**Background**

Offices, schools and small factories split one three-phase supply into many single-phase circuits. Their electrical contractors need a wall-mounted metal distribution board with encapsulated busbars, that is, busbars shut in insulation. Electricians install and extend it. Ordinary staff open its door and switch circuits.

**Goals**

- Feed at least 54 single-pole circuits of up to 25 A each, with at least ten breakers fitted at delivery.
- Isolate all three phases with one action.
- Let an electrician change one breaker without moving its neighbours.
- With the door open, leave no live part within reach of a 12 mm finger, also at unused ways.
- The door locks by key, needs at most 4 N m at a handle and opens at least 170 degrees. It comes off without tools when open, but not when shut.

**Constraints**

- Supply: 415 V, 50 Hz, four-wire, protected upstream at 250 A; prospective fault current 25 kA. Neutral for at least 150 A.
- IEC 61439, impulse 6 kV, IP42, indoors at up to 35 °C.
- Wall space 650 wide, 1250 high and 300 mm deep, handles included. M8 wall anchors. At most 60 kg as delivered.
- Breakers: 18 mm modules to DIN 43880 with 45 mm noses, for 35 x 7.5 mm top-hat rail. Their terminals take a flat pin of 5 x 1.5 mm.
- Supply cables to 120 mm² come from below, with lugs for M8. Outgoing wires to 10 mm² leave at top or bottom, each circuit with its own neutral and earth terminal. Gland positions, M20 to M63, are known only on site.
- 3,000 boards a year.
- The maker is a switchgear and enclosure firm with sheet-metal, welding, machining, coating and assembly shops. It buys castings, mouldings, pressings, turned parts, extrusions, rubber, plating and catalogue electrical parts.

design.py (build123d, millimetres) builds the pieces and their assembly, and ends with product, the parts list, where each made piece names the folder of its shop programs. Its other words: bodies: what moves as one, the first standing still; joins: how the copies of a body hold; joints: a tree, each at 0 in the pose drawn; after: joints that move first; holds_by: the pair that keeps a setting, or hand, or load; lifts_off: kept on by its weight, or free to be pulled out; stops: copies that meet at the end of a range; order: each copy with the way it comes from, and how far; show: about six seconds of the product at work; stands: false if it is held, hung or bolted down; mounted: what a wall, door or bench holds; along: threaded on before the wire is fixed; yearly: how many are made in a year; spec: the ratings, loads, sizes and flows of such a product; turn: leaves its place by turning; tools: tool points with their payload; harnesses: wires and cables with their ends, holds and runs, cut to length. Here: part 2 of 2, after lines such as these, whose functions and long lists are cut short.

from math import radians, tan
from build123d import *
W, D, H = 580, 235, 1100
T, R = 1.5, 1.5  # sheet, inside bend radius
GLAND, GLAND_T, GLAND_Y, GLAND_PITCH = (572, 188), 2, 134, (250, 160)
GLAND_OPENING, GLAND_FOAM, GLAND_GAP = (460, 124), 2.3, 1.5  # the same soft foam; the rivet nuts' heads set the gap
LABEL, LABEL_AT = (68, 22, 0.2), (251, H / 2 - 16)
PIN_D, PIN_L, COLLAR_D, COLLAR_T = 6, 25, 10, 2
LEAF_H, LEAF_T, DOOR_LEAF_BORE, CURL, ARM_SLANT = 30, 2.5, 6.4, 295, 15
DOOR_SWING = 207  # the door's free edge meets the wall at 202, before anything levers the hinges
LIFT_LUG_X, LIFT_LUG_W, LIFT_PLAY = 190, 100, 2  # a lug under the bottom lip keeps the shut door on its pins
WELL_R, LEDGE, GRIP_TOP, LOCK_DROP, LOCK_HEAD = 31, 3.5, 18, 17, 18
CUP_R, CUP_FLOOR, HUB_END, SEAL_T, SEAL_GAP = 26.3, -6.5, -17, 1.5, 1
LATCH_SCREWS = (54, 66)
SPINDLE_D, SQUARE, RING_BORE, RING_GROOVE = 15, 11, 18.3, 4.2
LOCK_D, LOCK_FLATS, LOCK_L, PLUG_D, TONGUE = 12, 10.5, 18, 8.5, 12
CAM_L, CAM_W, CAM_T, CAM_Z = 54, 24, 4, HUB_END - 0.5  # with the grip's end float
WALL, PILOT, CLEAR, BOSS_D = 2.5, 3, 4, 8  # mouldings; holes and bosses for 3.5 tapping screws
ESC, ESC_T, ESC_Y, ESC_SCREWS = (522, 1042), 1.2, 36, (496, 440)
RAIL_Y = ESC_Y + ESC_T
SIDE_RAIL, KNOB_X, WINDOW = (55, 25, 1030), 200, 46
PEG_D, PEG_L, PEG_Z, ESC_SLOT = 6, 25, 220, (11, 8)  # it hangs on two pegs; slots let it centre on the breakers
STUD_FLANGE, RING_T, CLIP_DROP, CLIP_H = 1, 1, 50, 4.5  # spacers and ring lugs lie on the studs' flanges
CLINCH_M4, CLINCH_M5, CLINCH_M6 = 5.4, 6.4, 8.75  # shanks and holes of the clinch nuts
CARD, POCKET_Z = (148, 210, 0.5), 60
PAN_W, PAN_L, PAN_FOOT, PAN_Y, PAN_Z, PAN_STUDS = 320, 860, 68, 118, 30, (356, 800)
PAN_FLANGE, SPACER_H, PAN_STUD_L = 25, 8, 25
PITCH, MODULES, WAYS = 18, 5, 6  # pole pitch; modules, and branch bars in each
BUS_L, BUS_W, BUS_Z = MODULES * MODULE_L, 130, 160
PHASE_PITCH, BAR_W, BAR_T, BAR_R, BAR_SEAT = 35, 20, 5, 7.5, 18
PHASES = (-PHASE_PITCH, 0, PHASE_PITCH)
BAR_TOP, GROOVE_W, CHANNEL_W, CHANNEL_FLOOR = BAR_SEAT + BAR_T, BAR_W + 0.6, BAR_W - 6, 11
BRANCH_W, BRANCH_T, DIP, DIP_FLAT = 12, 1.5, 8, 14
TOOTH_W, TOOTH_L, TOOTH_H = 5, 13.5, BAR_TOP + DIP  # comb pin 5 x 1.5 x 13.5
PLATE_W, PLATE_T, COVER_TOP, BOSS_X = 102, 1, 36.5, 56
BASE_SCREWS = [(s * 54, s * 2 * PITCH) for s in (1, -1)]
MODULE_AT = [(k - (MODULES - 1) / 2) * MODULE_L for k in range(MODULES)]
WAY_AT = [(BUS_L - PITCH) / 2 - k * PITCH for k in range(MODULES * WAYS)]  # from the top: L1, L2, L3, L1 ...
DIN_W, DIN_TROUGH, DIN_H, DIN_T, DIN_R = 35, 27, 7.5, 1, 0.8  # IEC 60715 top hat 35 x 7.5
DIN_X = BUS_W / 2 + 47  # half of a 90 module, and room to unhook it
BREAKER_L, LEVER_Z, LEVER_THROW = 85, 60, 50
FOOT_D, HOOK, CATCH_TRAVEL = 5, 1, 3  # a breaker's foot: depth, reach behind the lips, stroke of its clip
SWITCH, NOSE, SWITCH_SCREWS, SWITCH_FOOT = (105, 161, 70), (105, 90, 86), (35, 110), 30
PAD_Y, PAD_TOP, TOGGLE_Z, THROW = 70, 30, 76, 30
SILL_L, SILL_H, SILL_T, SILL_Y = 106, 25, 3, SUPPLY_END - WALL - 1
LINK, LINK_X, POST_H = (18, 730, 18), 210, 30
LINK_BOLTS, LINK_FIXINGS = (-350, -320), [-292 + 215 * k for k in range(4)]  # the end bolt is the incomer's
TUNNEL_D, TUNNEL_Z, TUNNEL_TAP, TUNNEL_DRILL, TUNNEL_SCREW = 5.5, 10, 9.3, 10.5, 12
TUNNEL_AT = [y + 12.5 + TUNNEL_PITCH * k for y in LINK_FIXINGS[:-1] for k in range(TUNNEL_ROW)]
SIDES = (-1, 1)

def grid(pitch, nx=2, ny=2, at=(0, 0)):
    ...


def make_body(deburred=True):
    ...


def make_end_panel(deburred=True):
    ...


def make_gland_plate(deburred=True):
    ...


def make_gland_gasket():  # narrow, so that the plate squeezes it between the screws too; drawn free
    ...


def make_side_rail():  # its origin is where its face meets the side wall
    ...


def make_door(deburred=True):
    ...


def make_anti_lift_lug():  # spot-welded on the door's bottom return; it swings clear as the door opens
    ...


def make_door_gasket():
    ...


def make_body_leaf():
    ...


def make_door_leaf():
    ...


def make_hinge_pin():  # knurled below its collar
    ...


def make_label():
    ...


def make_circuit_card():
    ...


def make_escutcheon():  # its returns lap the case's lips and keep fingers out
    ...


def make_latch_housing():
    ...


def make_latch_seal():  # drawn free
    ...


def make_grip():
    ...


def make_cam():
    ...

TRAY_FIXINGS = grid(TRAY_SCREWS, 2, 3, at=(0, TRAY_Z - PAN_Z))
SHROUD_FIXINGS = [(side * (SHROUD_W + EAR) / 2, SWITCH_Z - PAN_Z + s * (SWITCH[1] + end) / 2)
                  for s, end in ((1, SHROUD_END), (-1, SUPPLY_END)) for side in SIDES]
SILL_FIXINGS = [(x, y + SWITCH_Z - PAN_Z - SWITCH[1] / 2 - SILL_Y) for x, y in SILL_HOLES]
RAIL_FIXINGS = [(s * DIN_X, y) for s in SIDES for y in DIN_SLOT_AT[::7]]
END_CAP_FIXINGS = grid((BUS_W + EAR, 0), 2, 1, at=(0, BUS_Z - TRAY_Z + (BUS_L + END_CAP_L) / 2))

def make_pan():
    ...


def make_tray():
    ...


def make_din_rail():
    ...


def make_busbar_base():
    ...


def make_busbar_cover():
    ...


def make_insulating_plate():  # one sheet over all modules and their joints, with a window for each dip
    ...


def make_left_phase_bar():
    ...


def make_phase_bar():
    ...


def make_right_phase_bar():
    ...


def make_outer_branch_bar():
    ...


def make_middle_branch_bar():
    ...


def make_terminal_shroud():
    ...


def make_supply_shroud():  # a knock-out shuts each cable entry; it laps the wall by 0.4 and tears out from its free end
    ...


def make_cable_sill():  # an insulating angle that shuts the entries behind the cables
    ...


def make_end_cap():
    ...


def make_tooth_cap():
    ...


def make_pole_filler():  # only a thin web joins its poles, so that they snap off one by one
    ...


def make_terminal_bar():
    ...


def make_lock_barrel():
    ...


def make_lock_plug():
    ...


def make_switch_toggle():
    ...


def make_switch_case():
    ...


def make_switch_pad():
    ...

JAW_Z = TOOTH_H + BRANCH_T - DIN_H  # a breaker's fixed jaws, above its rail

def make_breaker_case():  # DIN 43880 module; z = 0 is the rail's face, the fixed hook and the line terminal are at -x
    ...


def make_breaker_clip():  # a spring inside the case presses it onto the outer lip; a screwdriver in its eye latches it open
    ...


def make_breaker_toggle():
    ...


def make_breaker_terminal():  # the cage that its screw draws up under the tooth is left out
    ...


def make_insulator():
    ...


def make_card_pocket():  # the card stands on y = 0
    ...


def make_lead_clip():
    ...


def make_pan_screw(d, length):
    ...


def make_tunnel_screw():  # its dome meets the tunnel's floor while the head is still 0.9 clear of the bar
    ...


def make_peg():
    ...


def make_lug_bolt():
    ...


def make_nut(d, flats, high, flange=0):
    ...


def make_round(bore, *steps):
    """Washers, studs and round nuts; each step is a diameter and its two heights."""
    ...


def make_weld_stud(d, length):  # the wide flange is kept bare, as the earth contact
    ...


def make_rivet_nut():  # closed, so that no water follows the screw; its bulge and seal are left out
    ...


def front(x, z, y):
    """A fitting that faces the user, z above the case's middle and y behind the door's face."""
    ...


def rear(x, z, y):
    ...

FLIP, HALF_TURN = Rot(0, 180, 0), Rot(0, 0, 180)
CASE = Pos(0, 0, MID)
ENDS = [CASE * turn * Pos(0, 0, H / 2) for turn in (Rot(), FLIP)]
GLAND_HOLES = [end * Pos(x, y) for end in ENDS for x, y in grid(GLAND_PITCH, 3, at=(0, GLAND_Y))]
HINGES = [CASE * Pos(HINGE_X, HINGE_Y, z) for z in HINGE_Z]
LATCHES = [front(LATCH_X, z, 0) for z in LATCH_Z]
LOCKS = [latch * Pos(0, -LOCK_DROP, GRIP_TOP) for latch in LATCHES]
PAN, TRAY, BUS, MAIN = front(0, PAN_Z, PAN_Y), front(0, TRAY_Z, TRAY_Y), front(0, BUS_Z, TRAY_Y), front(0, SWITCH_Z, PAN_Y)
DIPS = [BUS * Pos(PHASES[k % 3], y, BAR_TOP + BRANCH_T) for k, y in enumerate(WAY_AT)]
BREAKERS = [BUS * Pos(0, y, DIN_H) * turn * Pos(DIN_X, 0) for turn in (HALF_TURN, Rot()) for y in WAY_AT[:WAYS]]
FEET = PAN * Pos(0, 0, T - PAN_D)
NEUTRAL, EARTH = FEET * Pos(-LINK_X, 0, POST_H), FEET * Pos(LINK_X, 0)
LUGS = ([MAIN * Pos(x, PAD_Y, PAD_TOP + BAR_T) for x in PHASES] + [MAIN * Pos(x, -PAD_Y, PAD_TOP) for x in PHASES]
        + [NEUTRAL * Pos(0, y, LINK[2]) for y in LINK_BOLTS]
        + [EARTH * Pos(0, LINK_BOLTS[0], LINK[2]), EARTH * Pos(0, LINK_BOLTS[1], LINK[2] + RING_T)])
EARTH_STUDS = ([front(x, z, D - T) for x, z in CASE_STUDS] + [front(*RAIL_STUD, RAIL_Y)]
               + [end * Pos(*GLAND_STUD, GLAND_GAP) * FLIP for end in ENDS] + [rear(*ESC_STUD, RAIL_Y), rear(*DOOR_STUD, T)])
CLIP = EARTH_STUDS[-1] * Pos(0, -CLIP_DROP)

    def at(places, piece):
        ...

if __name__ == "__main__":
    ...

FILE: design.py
    tapping, m4, m5, m6_short, m6_long = (make_pan_screw(*size) for size in ((3.5, 9.5), (4, 8), (5, 10), (6, 10), (6, 20)))
    clinch_m4, clinch_m5, clinch_m6 = (make_round(d, (body, 0, high), (shank, -0.9, 0))
                                       for d, body, high, shank in ((4, 7.9, 2, CLINCH_M4), (5, 8.7, 2, CLINCH_M5), (6, 11, 4, CLINCH_M6)))
    terminal_bar = make_terminal_bar()
    assembly = Compound(children=[
        CASE * make_body(),  # Body-1
        *at(ENDS, make_end_panel()),  # End panel
        *at([front(W / 2 - T, 0, RAIL_Y), front(T - W / 2, 0, RAIL_Y) * HALF_TURN], make_side_rail()),  # Side rail
        *at([rear(x, z, RAIL_Y + T) for x, z in grid(ESC_SCREWS, 2, 3)[::-1]], clinch_m6),  # Rail clinch nut
        *at([front(x, z, RAIL_Y) for x, z in grid(ESC_SCREWS, 2, 1, at=(0, PEG_Z))[::-1]], make_peg()),  # Escutcheon peg
        *at([front(x, z, D - T) for x, z in grid(PAN_STUDS, at=(0, PAN_Z))], make_weld_stud(8, PAN_STUD_L)),  # Pan stud
        *at([FEET * Pos(x, y, -T) for x, y in grid(PAN_STUDS)], make_round(8.4, (16, -SPACER_H, 0))),  # Pan spacer
        *at(EARTH_STUDS, make_weld_stud(6, 12)),  # Earth stud
        *at([p * Pos(0, 0, STUD_FLANGE + RING_T) for p in EARTH_STUDS[:-1]], make_nut(6, 10, 6, 14.2)),  # Earth nut
        EARTH_STUDS[-1] * Pos(0, 0, STUD_FLANGE + RING_T) * make_round(6, (12, 0, 9), (24, 9, 15)),  # Door earth nut-1
        *at(GLAND_HOLES, make_rivet_nut()),  # Rivet nut
        *at([p * Pos(0, GLAND_Y) for p in ENDS], make_gland_gasket()),  # Gland gasket
        *at([p * Pos(0, GLAND_Y, GLAND_GAP) for p in ENDS], make_gland_plate()),  # Gland plate
        *at([p * Pos(0, 0, GLAND_GAP + GLAND_T) for p in GLAND_HOLES], m6_long),  # Gland screw
        *at([p * Pos(0, 0, -LEAF_H) for p in HINGES], make_body_leaf()),  # Body hinge leaf
        *at(HINGES, make_hinge_pin()),  # Hinge pin
        *at([p * Pos(0, 0, COLLAR_T + LEAF_H) * Rot(180, 0, 0) for p in HINGES], make_door_leaf()),  # Door hinge leaf
        CASE * make_door(),  # Door-1
        CASE * Pos(LIFT_LUG_X, 0, T - H / 2) * make_anti_lift_lug(),  # Anti-lift lug-1
        rear(0, 0, T) * make_door_gasket(),  # Door gasket-1
        CLIP * make_lead_clip(),  # Lead clip-1
        front(*LABEL_AT, 0) * make_label(),  # Label-1
        rear(0, POCKET_Z, T) * make_card_pocket(),  # Card pocket-1
        rear(0, POCKET_Z + CARD[1] / 2, T + 1) * make_circuit_card(),  # Circuit card-1
        *at(LATCHES, make_latch_housing()),  # Latch housing
        *at(LATCHES, make_latch_seal()),  # Latch seal
        *at([p * Pos(x, y, -T) * FLIP for p in LATCHES for x, y in grid(LATCH_SCREWS)], tapping),  # Latch screw
        *at(LATCHES, make_grip()),  # Grip
        *at([p * Pos(0, 0, HUB_END + RING_GROOVE - 1) for p in LATCHES], Torus(SPINDLE_D / 2 + 1, 1)),  # O-ring
        *at([p * Pos(0, 0, CAM_Z) for p in LATCHES], make_cam()),  # Cam
        *at([p * Pos(0, 0, CAM_Z - CAM_T) * FLIP for p in LATCHES], make_round(6.4, (17, 0, 3))),  # Cam washer
        *at([p * Pos(0, 0, CAM_Z - CAM_T - 3) * FLIP for p in LATCHES], make_pan_screw(6, 16)),  # Cam screw, thread lock
        *at(LOCKS, make_lock_barrel()),  # Lock barrel
        *at(LOCKS, make_lock_plug()),  # Lock plug
        *at([p * Pos(0, 0, LEDGE - GRIP_TOP) * FLIP for p in LOCKS], make_nut(LOCK_D, 15, 2.5)),  # Lock nut
        PAN * make_pan(),  # Pan-1
        *at([FEET * Pos(x, y) for x, y in grid(PAN_STUDS)], make_nut(8, 13, 8, 17.9)),  # Pan nut
        *at([MAIN * Pos(x, y, -T) * FLIP for x, y in grid(SWITCH_SCREWS)], clinch_m5),  # Switch clinch nut
        *at([EARTH * Pos(0, y, -T) * FLIP for y in LINK_FIXINGS], clinch_m6),  # Pan clinch nut
        *at([PAN * Pos(x, y, -T) * FLIP for x, y in TRAY_FIXINGS + SHROUD_FIXINGS + SILL_FIXINGS], clinch_m4),  # Small clinch nut
        TRAY * make_tray(),  # Tray-1
        *at([TRAY * Pos(x, y, -T) * FLIP for x, y in RAIL_FIXINGS], clinch_m5),  # Tray clinch nut
        *at([TRAY * Pos(x, y, -T) * FLIP for x, y in END_CAP_FIXINGS], clinch_m4),  # End cap clinch nut
        *at([PAN * Pos(x, y, T) for x, y in TRAY_FIXINGS], m4),  # Tray screw
        *at([TRAY * Pos(s * DIN_X, 0) for s in SIDES], make_din_rail()),  # DIN rail
        *at([TRAY * Pos(x, y, DIN_T) for x, y in RAIL_FIXINGS], m5),  # Rail screw
        *at([BUS * Pos(0, y) for y in MODULE_AT], make_busbar_base()),  # Busbar base
        *at([BUS * Pos(x, y + m, -T) * FLIP for m in MODULE_AT for x, y in BASE_SCREWS], tapping),  # Base screw
        BUS * Pos(PHASES[0], 0, BAR_SEAT) * make_left_phase_bar(),  # Left phase bar-1
        BUS * Pos(PHASES[1], 0, BAR_SEAT) * make_phase_bar(),  # Phase bar-1
        BUS * Pos(PHASES[2], 0, BAR_SEAT) * make_right_phase_bar(),  # Right phase bar-1
        BUS * Pos(0, 0, BAR_TOP) * make_insulating_plate(),  # Insulating plate-1
        *at([BUS * turn * Pos(0, y, TOOTH_H) for turn in (Rot(), HALF_TURN) for y in WAY_AT[::3]], make_outer_branch_bar()),  # Outer branch bar
        *at([BUS * Pos(0, y, TOOTH_H) for y in WAY_AT[1::3]], make_middle_branch_bar()),  # Middle branch bar
        *at(DIPS, make_round(4.3, (9, 0, 1))),  # Branch washer
        *at([p * Pos(0, 0, 1) for p in DIPS], m4),  # Branch screw
        *at([BUS * Pos(0, y) for y in MODULE_AT], make_busbar_cover()),  # Busbar cover
        *at([BUS * Pos(s * BOSS_X, y, COVER_TOP) for y in MODULE_AT for s in SIDES], make_pan_screw(3.5, 22)),  # Cover screw
        BUS * Pos(0, BUS_L / 2) * make_end_cap(),  # End cap-1
        *at([TRAY * Pos(x, y, WALL) for x, y in END_CAP_FIXINGS], m4),  # End cap screw
        *at([BUS * Pos(s * (BUS_W / 2 + 0.2), y, TOOTH_H + BRANCH_T / 2) * Rot(0, s * 90, 90) for s in SIDES for y in WAY_AT[WAYS:]], make_tooth_cap()),  # Tooth cap
        MAIN * make_switch_case(),  # Main switch-1
        *at([MAIN * Pos(x, s * PAD_Y, PAD_TOP) for s in SIDES for x in PHASES], make_switch_pad()),  # Switch pad
        MAIN * Pos(0, 0, TOGGLE_Z) * Rot(-THROW / 2, 0, 0) * make_switch_toggle(),  # Switch toggle-1
        *at([MAIN * Pos(x, y, SWITCH_FOOT) for x, y in grid(SWITCH_SCREWS)], make_pan_screw(5, 35)),  # Switch screw
        MAIN * Pos(0, SWITCH[1] / 2) * make_terminal_shroud(),  # Terminal shroud-1
        MAIN * HALF_TURN * Pos(0, SWITCH[1] / 2) * make_supply_shroud(),  # Supply shroud-1
        MAIN * Pos(0, -SWITCH[1] / 2 - SILL_Y) * make_cable_sill(),  # Cable sill-1
        *at([PAN * Pos(x, y, SILL_T) for x, y in SILL_FIXINGS], m4),  # Sill screw
        *at([PAN * Pos(x, y, WALL) for x, y in SHROUD_FIXINGS], m4),  # Shroud screw
        *at(LUGS, make_round(8.4, (18, 0, 2))),  # Lug washer
        *at([p * Pos(0, 0, 2) for p in LUGS], make_lug_bolt()),  # Lug bolt
        *at(BREAKERS, make_breaker_case()),  # Breaker
        *at([p * Pos(s * (BREAKER_L - 13) / 2, 0, JAW_Z) for p in BREAKERS for s in SIDES], make_breaker_terminal()),  # Breaker terminal
        *at(BREAKERS, make_breaker_clip()),  # Breaker clip
        *at([p * Pos(0, 0, LEVER_Z) * Rot(0, LEVER_THROW / 2, 0) for p in BREAKERS], make_breaker_toggle()),  # Breaker toggle
        *at([FEET * Pos(-LINK_X, y) for y in LINK_FIXINGS], make_insulator()),  # Insulator
        *at([FEET * Pos(-LINK_X, y, -T) * FLIP for y in LINK_FIXINGS], m6_short),  # Insulator screw
        NEUTRAL * terminal_bar,  # Neutral bar-1
        EARTH * terminal_bar,  # Earth bar-1
        *at([p * Pos(0, y, LINK[2]) for p in (NEUTRAL, EARTH) for y in LINK_FIXINGS], make_pan_screw(6, 25)),  # Bar screw
        *at([p * Pos(0, y, TUNNEL_Z + TUNNEL_SCREW) for p in (NEUTRAL, EARTH) for y in TUNNEL_AT], make_tunnel_screw()),  # Tunnel screw
        front(0, 0, ESC_Y) * make_escutcheon(),  # Escutcheon-1
        *at([front(x, z, ESC_Y) for x, z in grid(ESC_SCREWS, 2, 3)], m6_short),  # Escutcheon screw
        *at([front(s * KNOB_X, 0, ESC_Y) for s in SIDES], make_round(5, (10, 0, 6.5), (20, 6.5, 11.5))),  # Lifting knob
        *at([rear(s * KNOB_X, 0, RAIL_Y) for s in SIDES], m5),  # Knob screw
        *at([front(s * DIN_X, BUS_Z + y, ESC_Y) for s in SIDES for y in MODULE_AT[:-1]], make_pole_filler()),  # Pole filler
    ])


# ---------------------------------------------------------------- product
def each(name, last, first=1):
    return [f"{name}-{k}" for k in range(first, last + 1)]


def made(folder, material, finish, **more):
    return {"folder": folder, "material": material, "finish": finish, **more}


def unit(name, material, finish, grams, *threads):
    return {"bought": name, "material": material, "finish": finish, "grams": grams, "threads": list(threads)}


def thread(male, d, pitch, z0, z1, y=0):
    return {"male": male, "d": d, "pitch": pitch, "from": [0, y, z0], "to": [0, y, z1]}


def put(copies, way, travel):
    return {"put": [copies] if isinstance(copies, str) else copies, "from": way, "travel": travel}


def group(name, first, *steps):
    return {"group": name, "steps": [{"put": [first]}, *steps]}


def point(place, x=0, y=0, z=0):
    return [round(v, 2) for v in (place * Pos(x, y, z)).position]


def direction(place, *along):
    return [round(v) for v in (place * Pos(*along)).position - place.position]


def ring(stud, out):
    """A ring lug on the earth stud of that number."""
    place = EARTH_STUDS[stud - 1]
    return {"on": f"Earth stud-{stud}", "by": "ring M6", "at": point(place, z=STUD_FLANGE), "out": out, "row": direction(place, 0, 0, 1)}


def earth_lead(name, after, mm2, start, end, *way, **more):
    return {"name": f"{name} earth lead", "after": after, "ends": {"a": start, "b": end}, "runs": [["a", *way, "b"]],
            "wires": [["PE", "a.1", "b.1", f"{mm2} mm2 flex green-yellow"]], **more}


def branch_at(way):
    """The copy of a branch bar that feeds a way, counted from the top."""
    return (f"Outer branch bar-{way // 3 + 1}", f"Middle branch bar-{way // 3 + 1}", f"Outer branch bar-{20 - way // 3}")[way % 3]


GREEN, BLACK, GREY, ZINC = "#8e977c paint", "#232323 plastic", "#8d9092 plastic", "zinc steel"
STEEL, MILD, GALVANISED = "steel DC01", "mild steel S235", "galvanised steel DX51D"
LOCK = "miniature wafer cam lock M12 x 18, sector tongue 12, keyed alike, with key"
ISOLATOR = "moulded-case switch-disconnector 3-pole 250 A 415 V 25 kA"
BREAKER = "miniature circuit breaker 1-pole C20 240 V 25 kA with rail clip"
FORE, AFT, ABOVE, BELOW, LEFT, RIGHT = [0, -1, 0], [0, 1, 0], [0, 0, 1], [0, 0, -1], [-1, 0, 0], [1, 0, 0]
EARTHED = 4 * ["Body-1"] + ["Side rail-1", "Gland plate-1", "Gland plate-2", "Escutcheon-1", "Door-1"]  # stud by stud
LEVELS, FITTED = {1: "upper", 2: "lower"}, dict(enumerate(BREAKERS, 1))
UNLOCKED = {f"{level} lock": 90 for level in LEVELS.values()}
UNLATCHED = {f"{level} latch": 90 for level in LEVELS.values()}

product = {
    "name": "Encapsulated steel distribution board, 60 poles, 250 A",
    "yearly": 3000,
    "stands": False,
    "mounted": ["Body-1"],
    "pieces": {
        "Body": made("body", STEEL, GREEN),
        "End panel": made("end_panel", STEEL, GREEN),
        "Side rail": made("side_rail", STEEL, GREEN),
        "Gland plate": made("gland_plate", STEEL, GREEN),
        "Gland gasket": made("gland_gasket", "foam", "black foam"),
        "Door": made("door", STEEL, GREEN),
        "Anti-lift lug": made("anti_lift_lug", STEEL, GREEN),
        "Body hinge leaf": made("body_leaf", MILD, GREEN),
        "Door hinge leaf": made("door_leaf", MILD, GREEN),
        "Hinge pin": made("hinge_pin", "cold-heading steel C10C", ZINC),
        "Label": made("label", "PET", "#cfe6c4 plastic"),
        "Circuit card": made("circuit_card", "card", "white"),
        "Latch housing": made("latch_housing", "PA6-GF30", BLACK),
        "Latch seal": made("latch_seal", "foam", "black foam"),
        "Grip": made("grip", "zinc", "#232323 paint"),
        "Cam": made("cam", MILD, ZINC),
        "Pan": made("pan", GALVANISED, ZINC),
        "Tray": made("tray", GALVANISED, ZINC),
        "Busbar base": made("busbar_base", "PBT-GF30 V0", GREY),
        "Busbar cover": made("busbar_cover", "PBT-GF30 V0", GREY),
        "Insulating plate": made("insulating_plate", "PC V0", "white plastic"),
        **{name: made(name.lower().replace(" ", "_"), "copper ETP", "tin", threads=[thread(False, 4, 0.7, BAR_T, 0, y) for y in WAY_AT[k::3]])
           for k, name in enumerate(("Left phase bar", "Phase bar", "Right phase bar"))},
        "Outer branch bar": made("outer_branch_bar", "copper ETP", "tin"),
        "Middle branch bar": made("middle_branch_bar", "copper ETP", "tin"),
        "End cap": made("end_cap", "PC V0", GREY),
        "Terminal shroud": made("terminal_shroud", "PC V0", GREY),
        "Supply shroud": made("supply_shroud", "PC V0", GREY),
        "Cable sill": made("cable_sill", "GPO-3 laminate", "red plastic"),
        "Tooth cap": made("tooth_cap", "silicone", "yellow rubber"),
        **dict.fromkeys(("Neutral bar", "Earth bar"), made("terminal_bar", "brass C360", "brass", threads=(
            [thread(False, 5, 0.8, LINK[2], LINK[2] - TUNNEL_TAP, y) for y in TUNNEL_AT]
            + [thread(False, 8, 1.25, LINK[2], 0, y) for y in LINK_BOLTS]))),
        "Escutcheon": made("escutcheon", STEEL, "#e6e6e0 paint"),
        "Pole filler": made("pole_filler", "PC-ABS V0", "light grey plastic", flexible=True),
        "Door gasket": unit("self-adhesive closed-cell foam strip 12 x 6, from the roll", "foam", "black foam", 20),
        "DIN rail": unit("slotted top-hat rail IEC 60715 35 x 7.5, cut to 560", GALVANISED, ZINC, 185),
        "Pan spacer": unit("spacer sleeve 16 x 8.4 x 8, steel, zinc plated", ZINC, ZINC, 9.1),
        "Escutcheon peg": unit("short-cycle weld pin 6 x 25, tapered end, steel 4.8, copper plated", MILD, "copper plated steel", 5.3),
        "Tunnel screw": unit("dome-ended terminal screw M5 x 12, pan head, zinc plated", ZINC, ZINC, 3.5, thread(True, 5, 0.8, 0, 2.5 - TUNNEL_SCREW)),
        "Lock barrel": unit(LOCK, "zinc die-cast", "chrome", 9, thread(True, LOCK_D, 1, 0, -LOCK_L)),
        "Lock plug": unit(LOCK, "zinc die-cast", "chrome", 10),
        "Lock nut": unit(LOCK, ZINC, ZINC, 1.6, thread(False, LOCK_D, 1, 0, 2.5)),
        "Main switch": unit(ISOLATOR, "BMC", "dark grey plastic", 1500),
        "Switch pad": unit(ISOLATOR, "silver-plated copper", "silver", 22, thread(False, 8, 1.25, 0, -6)),
        "Switch toggle": unit(ISOLATOR, "PA6-GF30 V0", "red plastic", 9),
        "Breaker": unit(BREAKER, "PA6-GF30 V0", "white plastic", 97),
        "Breaker clip": unit(BREAKER, "PA6-GF30 V0", "yellow plastic", 1.5),
        "Breaker toggle": unit(BREAKER, "PA6-GF30 V0", BLACK, 1.8),
        "Breaker terminal": unit(BREAKER, "copper", "tin", 4),
        "Insulator": unit("busbar insulator 30 high M6", "BMC with brass inserts", "red plastic", 33.4,
                          thread(False, 6, 1, POST_H, 19.5), thread(False, 6, 1, 0, 10.5)),
        "Card pocket": unit("self-adhesive document pocket A5", "PVC", "clear", 70),
        "Lead clip": unit("self-adhesive cable clip 5 mm, reopenable", "PA6", "white plastic", 1),
        "Pan stud": unit(f"earthing weld stud M8 x {PAN_STUD_L}, flange 16, steel 4.8, copper plated", MILD, "copper plated steel", 9.3,
                         thread(True, 8, 1.25, 2, PAN_STUD_L)),
        "Earth stud": unit("earthing weld stud M6 x 12, flange 16, steel 4.8, copper plated", MILD, "copper plated steel", 3.6, thread(True, 6, 1, 2, 12)),
        "Pan nut": unit("serrated flange nut M8, class 8, zinc plated, DIN 6923", "steel, class 8", ZINC, 7.9, thread(False, 8, 1.25, 0, 8)),
        "Earth nut": unit("serrated flange nut M6, class 8, zinc plated, DIN 6923", "steel, class 8", ZINC, 3.8, thread(False, 6, 1, 0, 6)),
        "Door earth nut": unit("high knurled nut DIN 466 M6, steel, zinc plated", ZINC, ZINC, 26, thread(False, 6, 1, 0, 15)),  # undone by hand
        "Rivet nut": unit("closed-end blind rivet nut M6, flat sealed head, sheet 0.5-3, steel", ZINC, ZINC, 6.7, thread(False, 6, 1, -7.5, -18.5)),
        "Branch washer": unit("conical washer DIN 6796 M4, pressed flat", "spring steel", ZINC, 0.4),
        "Lug washer": unit("conical washer DIN 6796 M8, pressed flat", "spring steel", ZINC, 3.1),
        "Cam screw, thread lock": unit("thread-rolling screw DIN 7500 C M6 x 16", ZINC, ZINC, 6, thread(True, 6, -1, 0, -16)),
        "Cam washer": unit("thick washer DIN 7349 M6", ZINC, ZINC, 4.6),
        **{name: {"bought": size} for size, names in {
            "TAPPING 3.5x9.5": ("Latch screw", "Base screw"),
            "TAPPING 3.5x22": ("Cover screw",),
            "ISO7045 M4x8": ("Branch screw", "Tray screw", "End cap screw", "Shroud screw", "Sill screw"),
            "ISO7045 M5x10": ("Rail screw", "Knob screw"),
            "ISO7045 M5x35": ("Switch screw",),
            "ISO7045 M6x10": ("Insulator screw", "Escutcheon screw"),
            "ISO7045 M6x20": ("Gland screw",),
            "ISO7045 M6x25": ("Bar screw",),
            "ISO4017 M8x16": ("Lug bolt",),
            "CLINCH M4": ("Small clinch nut", "End cap clinch nut"),
            "CLINCH M5": ("Switch clinch nut", "Tray clinch nut"),
            "CLINCH M6": ("Rail clinch nut", "Pan clinch nut"),
            "DIN466 M5": ("Lifting knob",),
            "ORING 15x2": ("O-ring",)}.items() for name in names},
    },
    "bodies": {
        "case": ["Body-1"],
        "door": ["Door-1", "Anti-lift lug-1", "Door gasket-1", "Label-1", "Card pocket-1", "Circuit card-1", "Lead clip-1", "Earth stud-9", "Door earth nut-1",
                 *each("Door hinge leaf", 3), *each("Latch housing", 2), *each("Latch seal", 2), *each("Latch screw", 8), *each("O-ring", 2)],
        **{f"{level} grip": [f"{name}-{k}" for name in ("Grip", "Cam", "Cam washer", "Cam screw, thread lock", "Lock barrel", "Lock nut")]
           for k, level in LEVELS.items()},
        **{f"{level} plug": [f"Lock plug-{k}"] for k, level in LEVELS.items()},
        "toggle": ["Switch toggle-1"],
        **{f"{part} {k}": [f"Breaker {part}-{k}"] for k in FITTED for part in ("toggle", "clip")},
    },
    "joins": [
        # TIG seams at the end panels and leaves, spot welds at the side rails and the lug, short-cycle arc welds at the studs and pegs
        *[["Body-1", c, "weld"] for c in each("End panel", 2) + each("Side rail", 2) + each("Body hinge leaf", 3) + each("Pan stud", 4)],
        *[["Door-1", c, "weld"] for c in each("Door hinge leaf", 3) + ["Anti-lift lug-1"]],
        *[[sheet, c, "weld"] for sheet, c in zip(EARTHED, each("Earth stud", 9))],
        *[[f"Gland gasket-{k}", f"End panel-{k}", "glue"] for k in LEVELS],
        *[[c, "Door-1", "glue"] for c in ("Door gasket-1", "Label-1", "Card pocket-1", "Lead clip-1")],
        ["Circuit card-1", "Card pocket-1", "rests"],
        *[[f"Hinge pin-{k}", f"Body hinge leaf-{k}", "press"] for k in (1, 2, 3)],
        *[[c, f"End panel-{k // 6 + 1}", "crimp"] for k, c in enumerate(each("Rivet nut", 12))],
        *[[c, f"Side rail-{k // 3 + 1}", "press"] for k, c in enumerate(each("Rail clinch nut", 6))],
        *[[f"Escutcheon peg-{k}", f"Side rail-{k}", "weld"] for k in (1, 2)],
        *[[c, "Pan-1", "press"] for c in each("Small clinch nut", 12) + each("Switch clinch nut", 4) + each("Pan clinch nut", 4)],
        *[[c, "Tray-1", "press"] for c in each("Tray clinch nut", 8) + each("End cap clinch nut", 2)],
        *[[c, branch_at(WAYS + k % 24), "press"] for k, c in enumerate(each("Tooth cap", 48))],
        *[[c, f"DIN rail-{k // WAYS + 1}", "snap"] for k, c in enumerate(each("Breaker", 12))],  # each also clamps its tooth
        *[[c, "Escutcheon-1", "snap"] for c in each("Pole filler", 8)],
    ],
    "joints": [
        {"name": "door", "type": "hinge", "on": "case", "moves": "door", "at": point(HINGES[1]), "axis": ABOVE,
         "range": [0, DOOR_SWING], "after": UNLOCKED | UNLATCHED, "lifts_off": True, "holds_by": "hand"},
        # an open latch is held by its O-ring; a shut one also by the cam's friction on the flange
        *[{"name": f"{level} latch", "type": "hinge", "on": "door", "moves": f"{level} grip", "at": point(LATCHES[k - 1]), "axis": FORE,
           "range": [0, 90], "after": {f"{level} lock": 90}, "holds_by": [f"O-ring-{k}", f"Grip-{k}"]} for k, level in LEVELS.items()],
        *[{"name": f"{level} lock", "type": "hinge", "on": f"{level} grip", "moves": f"{level} plug", "at": point(LOCKS[k - 1]), "axis": FORE,
           "range": [0, 90], "holds_by": [f"Lock barrel-{k}", f"Lock plug-{k}"]} for k, level in LEVELS.items()],
        {"name": "main switch", "type": "hinge", "on": "case", "moves": "toggle", "at": point(MAIN, z=TOGGLE_Z), "axis": RIGHT,
         "range": [0, THROW], "holds_by": ["Main switch-1", "Switch toggle-1"]},
        *[{"name": f"breaker {k}", "type": "hinge", "on": "case", "moves": f"toggle {k}", "at": point(p, z=LEVER_Z), "axis": direction(p, 0, -1, 0),
           "range": [0, LEVER_THROW], "holds_by": [f"Breaker-{k}", f"Breaker toggle-{k}"]} for k, p in FITTED.items()],
        *[{"name": f"rail clip {k}", "type": "slide", "on": "case", "moves": f"clip {k}", "at": point(p, DIN_W, 0, -2), "axis": direction(p, 1, 0, 0),
           "range": [0, CATCH_TRAVEL], "holds_by": [f"Breaker-{k}", f"Breaker clip-{k}"]} for k, p in FITTED.items()],
    ],
    "stops": [
        {"joint": "door", "at": DOOR_SWING, "between": ["Door-1", "Body-1"]},  # once it is hung, the wall stops the door first
        *[{"joint": f"{level} latch", "at": end, "between": [f"Cam-{k}", f"Latch housing-{k}"]} for k, level in LEVELS.items() for end in (0, 90)],
    ],
    "harnesses": [
        earth_lead("Case", "Pan nut-1", 16,
                   {"on": "Earth bar-1", "by": "ring M8", "at": point(EARTH, 0, LINK_BOLTS[1], LINK[2]), "out": RIGHT, "row": FORE}, ring(1, ABOVE),
                   270, point(front(260, -370, 210))),
        earth_lead("Top plate", "@top plate", 16, ring(2, LEFT), ring(6, LEFT), 170),
        earth_lead("Bottom plate", "@bottom plate", 16, ring(3, RIGHT), ring(7, RIGHT), 170),
        # long enough to stand the escutcheon on the floor, still bonded
        earth_lead("Escutcheon", "Earth stud-8", 6, ring(4, ABOVE), ring(8, BELOW), 800, point(front(205, -350, 70)), point(front(210, 60, 60))),
        # its door end is nutted on and clipped only when the door hangs
        earth_lead("Door", "@escutcheon", 6, ring(5, ABOVE), ring(9, BELOW), 285, point(front(170, -190, 19)), "clip", 41,
                   holds={"clip": {"by": "Lead clip-1", "at": point(CLIP, z=CLIP_H), "along": ABOVE, "after": "@door"}}),
    ],
    "order": [
        {"put": ["Body-1"]},
        put(each("Pan stud", 4) + each("Earth stud", 4), FORE, D),
        put(each("Body hinge leaf", 3), FORE, 30),
        group("right rail", "Side rail-1", put(["Earth stud-5", "Escutcheon peg-1"], FORE, 20), put(each("Rail clinch nut", 3), AFT, 30)),
        group("left rail", "Side rail-2", put("Escutcheon peg-2", FORE, 20), put(each("Rail clinch nut", 6, 4), AFT, 30)),
        put("@right rail", ABOVE, H),
        put("@left rail", ABOVE, H),
        put("End panel-1", ABOVE, 40),
        put("End panel-2", BELOW, 40),  # each weldment is powder coated after its last weld
        put(each("Rivet nut", 6), ABOVE, 20),
        put(each("Rivet nut", 12, 7), BELOW, 20),
        {"put": each("Hinge pin", 3), "path": [[0, 0, 30], [0, -30, 0]]},
        group("chassis", "Tray-1", put(each("Tray clinch nut", 8) + each("End cap clinch nut", 2), AFT, 40),
              *[put(c, FORE, 40) for c in each("Busbar base", MODULES)], put(each("Base screw", 10), AFT, 40),
              put(each("DIN rail", 2), FORE, 40), put(each("Rail screw", 8), FORE, 50)),
        group("interior", "Pan-1",
              put(each("Small clinch nut", 12) + each("Switch clinch nut", 4) + each("Pan clinch nut", 4), AFT, 120),
              put("@chassis", FORE, 40), put(each("Tray screw", 6), FORE, 80),
              put(["Main switch-1", "Switch toggle-1", *each("Switch pad", 6)], FORE, 80), put(each("Switch screw", 4), FORE, 120),
              put(["Left phase bar-1", "Phase bar-1", "Right phase bar-1"], FORE, 90),
              put(each("Lug washer", 6), FORE, 110), put(each("Lug bolt", 6), FORE, 120), put("Insulating plate-1", FORE, 60),
              put(each("Outer branch bar", 20) + each("Middle branch bar", 10), FORE, 60),
              put(each("Branch washer", 30), FORE, 60), put(each("Branch screw", 30), FORE, 70),
              *[put(c, FORE, 60) for c in each("Busbar cover", MODULES)], put(each("Cover screw", 10), FORE, 70),
              put("End cap-1", FORE, 90), put(each("End cap screw", 2), FORE, 90),
              put(each("Insulator", 4), FORE, D), put(each("Insulator screw", 4), AFT, 30),
              put(["Neutral bar-1", "Earth bar-1"], FORE, D), put(each("Bar screw", 8) + each("Tunnel screw", 120), FORE, D),
              put(each("Lug washer", 9, 7), FORE, D), put(each("Lug bolt", 9, 7), FORE, D),
              put("Cable sill-1", FORE, 110), put(each("Sill screw", 2), FORE, 120),
              put(["Terminal shroud-1", "Supply shroud-1"], FORE, 110), put(each("Shroud screw", 4), FORE, 120),
              put(each("Tooth cap", 24), LEFT, 170), put(each("Tooth cap", 48, 25), RIGHT, 170),
              # with its clip latched open, a breaker slips over its tooth, is set on the rail and drawn back onto its fixed hook
              *[{"put": [f"Breaker-{k}", f"Breaker toggle-{k}", *each("Breaker terminal", 2 * k, 2 * k - 1)],
                 "path": [[-s * (HOOK + 0.5), 0, 0], [0, -FOOT_D - 0.5, 0], [s * 15, 0, 0], [0, -80, 0]]}
                for k, s in zip(FITTED, WAYS * [-1] + WAYS * [1])],
              # then the clips are pushed home; they come captive in their breakers
              put(each("Breaker clip", WAYS), LEFT, 110), put(each("Breaker clip", 2 * WAYS, WAYS + 1), RIGHT, 110)),
        put(each("Pan spacer", 4), FORE, D),
        put("@interior", FORE, D),
        put(each("Pan nut", 4), FORE, D),
        put(["Lug washer-10", "Earth nut-1"], FORE, D),
        put("Lug bolt-10", FORE, D),
        group("top plate", "Gland plate-1", put("Earth stud-6", BELOW, 20)),
        group("bottom plate", "Gland plate-2", put("Earth stud-7", ABOVE, 20)),
        put("Gland gasket-1", ABOVE, 20), put("@top plate", ABOVE, 20), put(each("Gland screw", 6), ABOVE, 30),
        put("Gland gasket-2", BELOW, 20), put("@bottom plate", BELOW, 20), put(each("Gland screw", 12, 7), BELOW, 30),
        put(each("Earth nut", 3, 2), FORE, D),
        *[{"put": [f"Earth nut-{k}"], "path": [[0, 0, z], [0, -D, 0]]} for k, z in ((6, -60), (7, 60))],
        group("escutcheon", "Escutcheon-1", put("Earth stud-8", AFT, 20), put("Earth nut-8", AFT, 20),
              put(each("Knob screw", 2), AFT, 30), put(each("Lifting knob", 2), FORE, 20), *[put(c, FORE, 20) for c in each("Pole filler", 8)]),
        put("Earth nut-4", FORE, D),
        put("@escutcheon", FORE, 60),
        put(each("Escutcheon screw", 6) + ["Earth nut-5"], FORE, 50),
        # a lock comes with its plug in; only the tongue is screwed on from behind
        *[group(f"{level} grip", f"Grip-{k}",
                put(f"Lock barrel-{k}", FORE, 25), put(f"Lock nut-{k}", AFT, 30), put(f"Lock plug-{k}", AFT, 45))
          for k, level in LEVELS.items()],
        group("door", "Door-1",
              put(each("Door hinge leaf", 3) + ["Anti-lift lug-1", "Earth stud-9"], AFT, 30),
              put(["Door gasket-1", "Card pocket-1", "Lead clip-1", "Door earth nut-1"], AFT, 30),  # the nut comes off again for the lead
              {"put": ["Circuit card-1"], "path": [[0, 0, 165], [0, 30, 0]]},
              put(["Label-1", *each("Latch seal", 2)], FORE, 10),
              put(each("Latch housing", 2), FORE, 30), put(each("Latch screw", 8), AFT, 30),
              put("@upper grip", FORE, 40), put("@lower grip", FORE, 40),
              *[put(each(name, 2), AFT, 20) for name in ("O-ring", "Cam", "Cam washer", "Cam screw, thread lock")]),
        # the door is dropped onto its pins while it stands open; it is shut unlatched and latched last
        {"put": ["@door"], "turn": {"at": point(HINGES[1]), "axis": ABOVE, "angle": 90}, "path": [[0, 0, 30], [0, -60, 0]]},
    ],
    "show": [
        {"move": UNLOCKED, "seconds": 0.7},
        {"move": UNLATCHED, "seconds": 1},
        {"move": {"door": 150}, "seconds": 2.3},
        {"move": {"main switch": THROW}, "seconds": 1},
        {"move": {f"breaker {k}": LEVER_THROW for k in FITTED}, "seconds": 1},
    ],
    "spec": {
        "size": [W, None, H + 16], "grams": 53600,
        # the main switch only isolates: a fuse or breaker of 250 A at most protects the feed where it starts
        "volts": 415, "amps": 250, "hz": 50, "ka": 25, "bil_kv": 6, "watts_lost": 135, "cooling": "AN", "ip": 42,
        "mates": [["DIN rail-1", "DIN rail"], ["DIN rail-2", "DIN rail"], ["Breaker-1", "DIN foot", point(BREAKERS[0]), AFT],
                  ["Middle branch bar-5", "comb"], ["Phase bar-1", "lug M8"],
                  ["Earth stud-1", "stud M6", point(EARTH_STUDS[0], z=STUD_FLANGE), FORE]],
        "swap": {"pull": LEFT, "grip": "Breaker-1", "live": False, "tools": True,
                 "release": "slacken the terminal screw, draw the rail clip, push 1.5 toward the busbars and lift 5.5 off the rail"},
    },
}
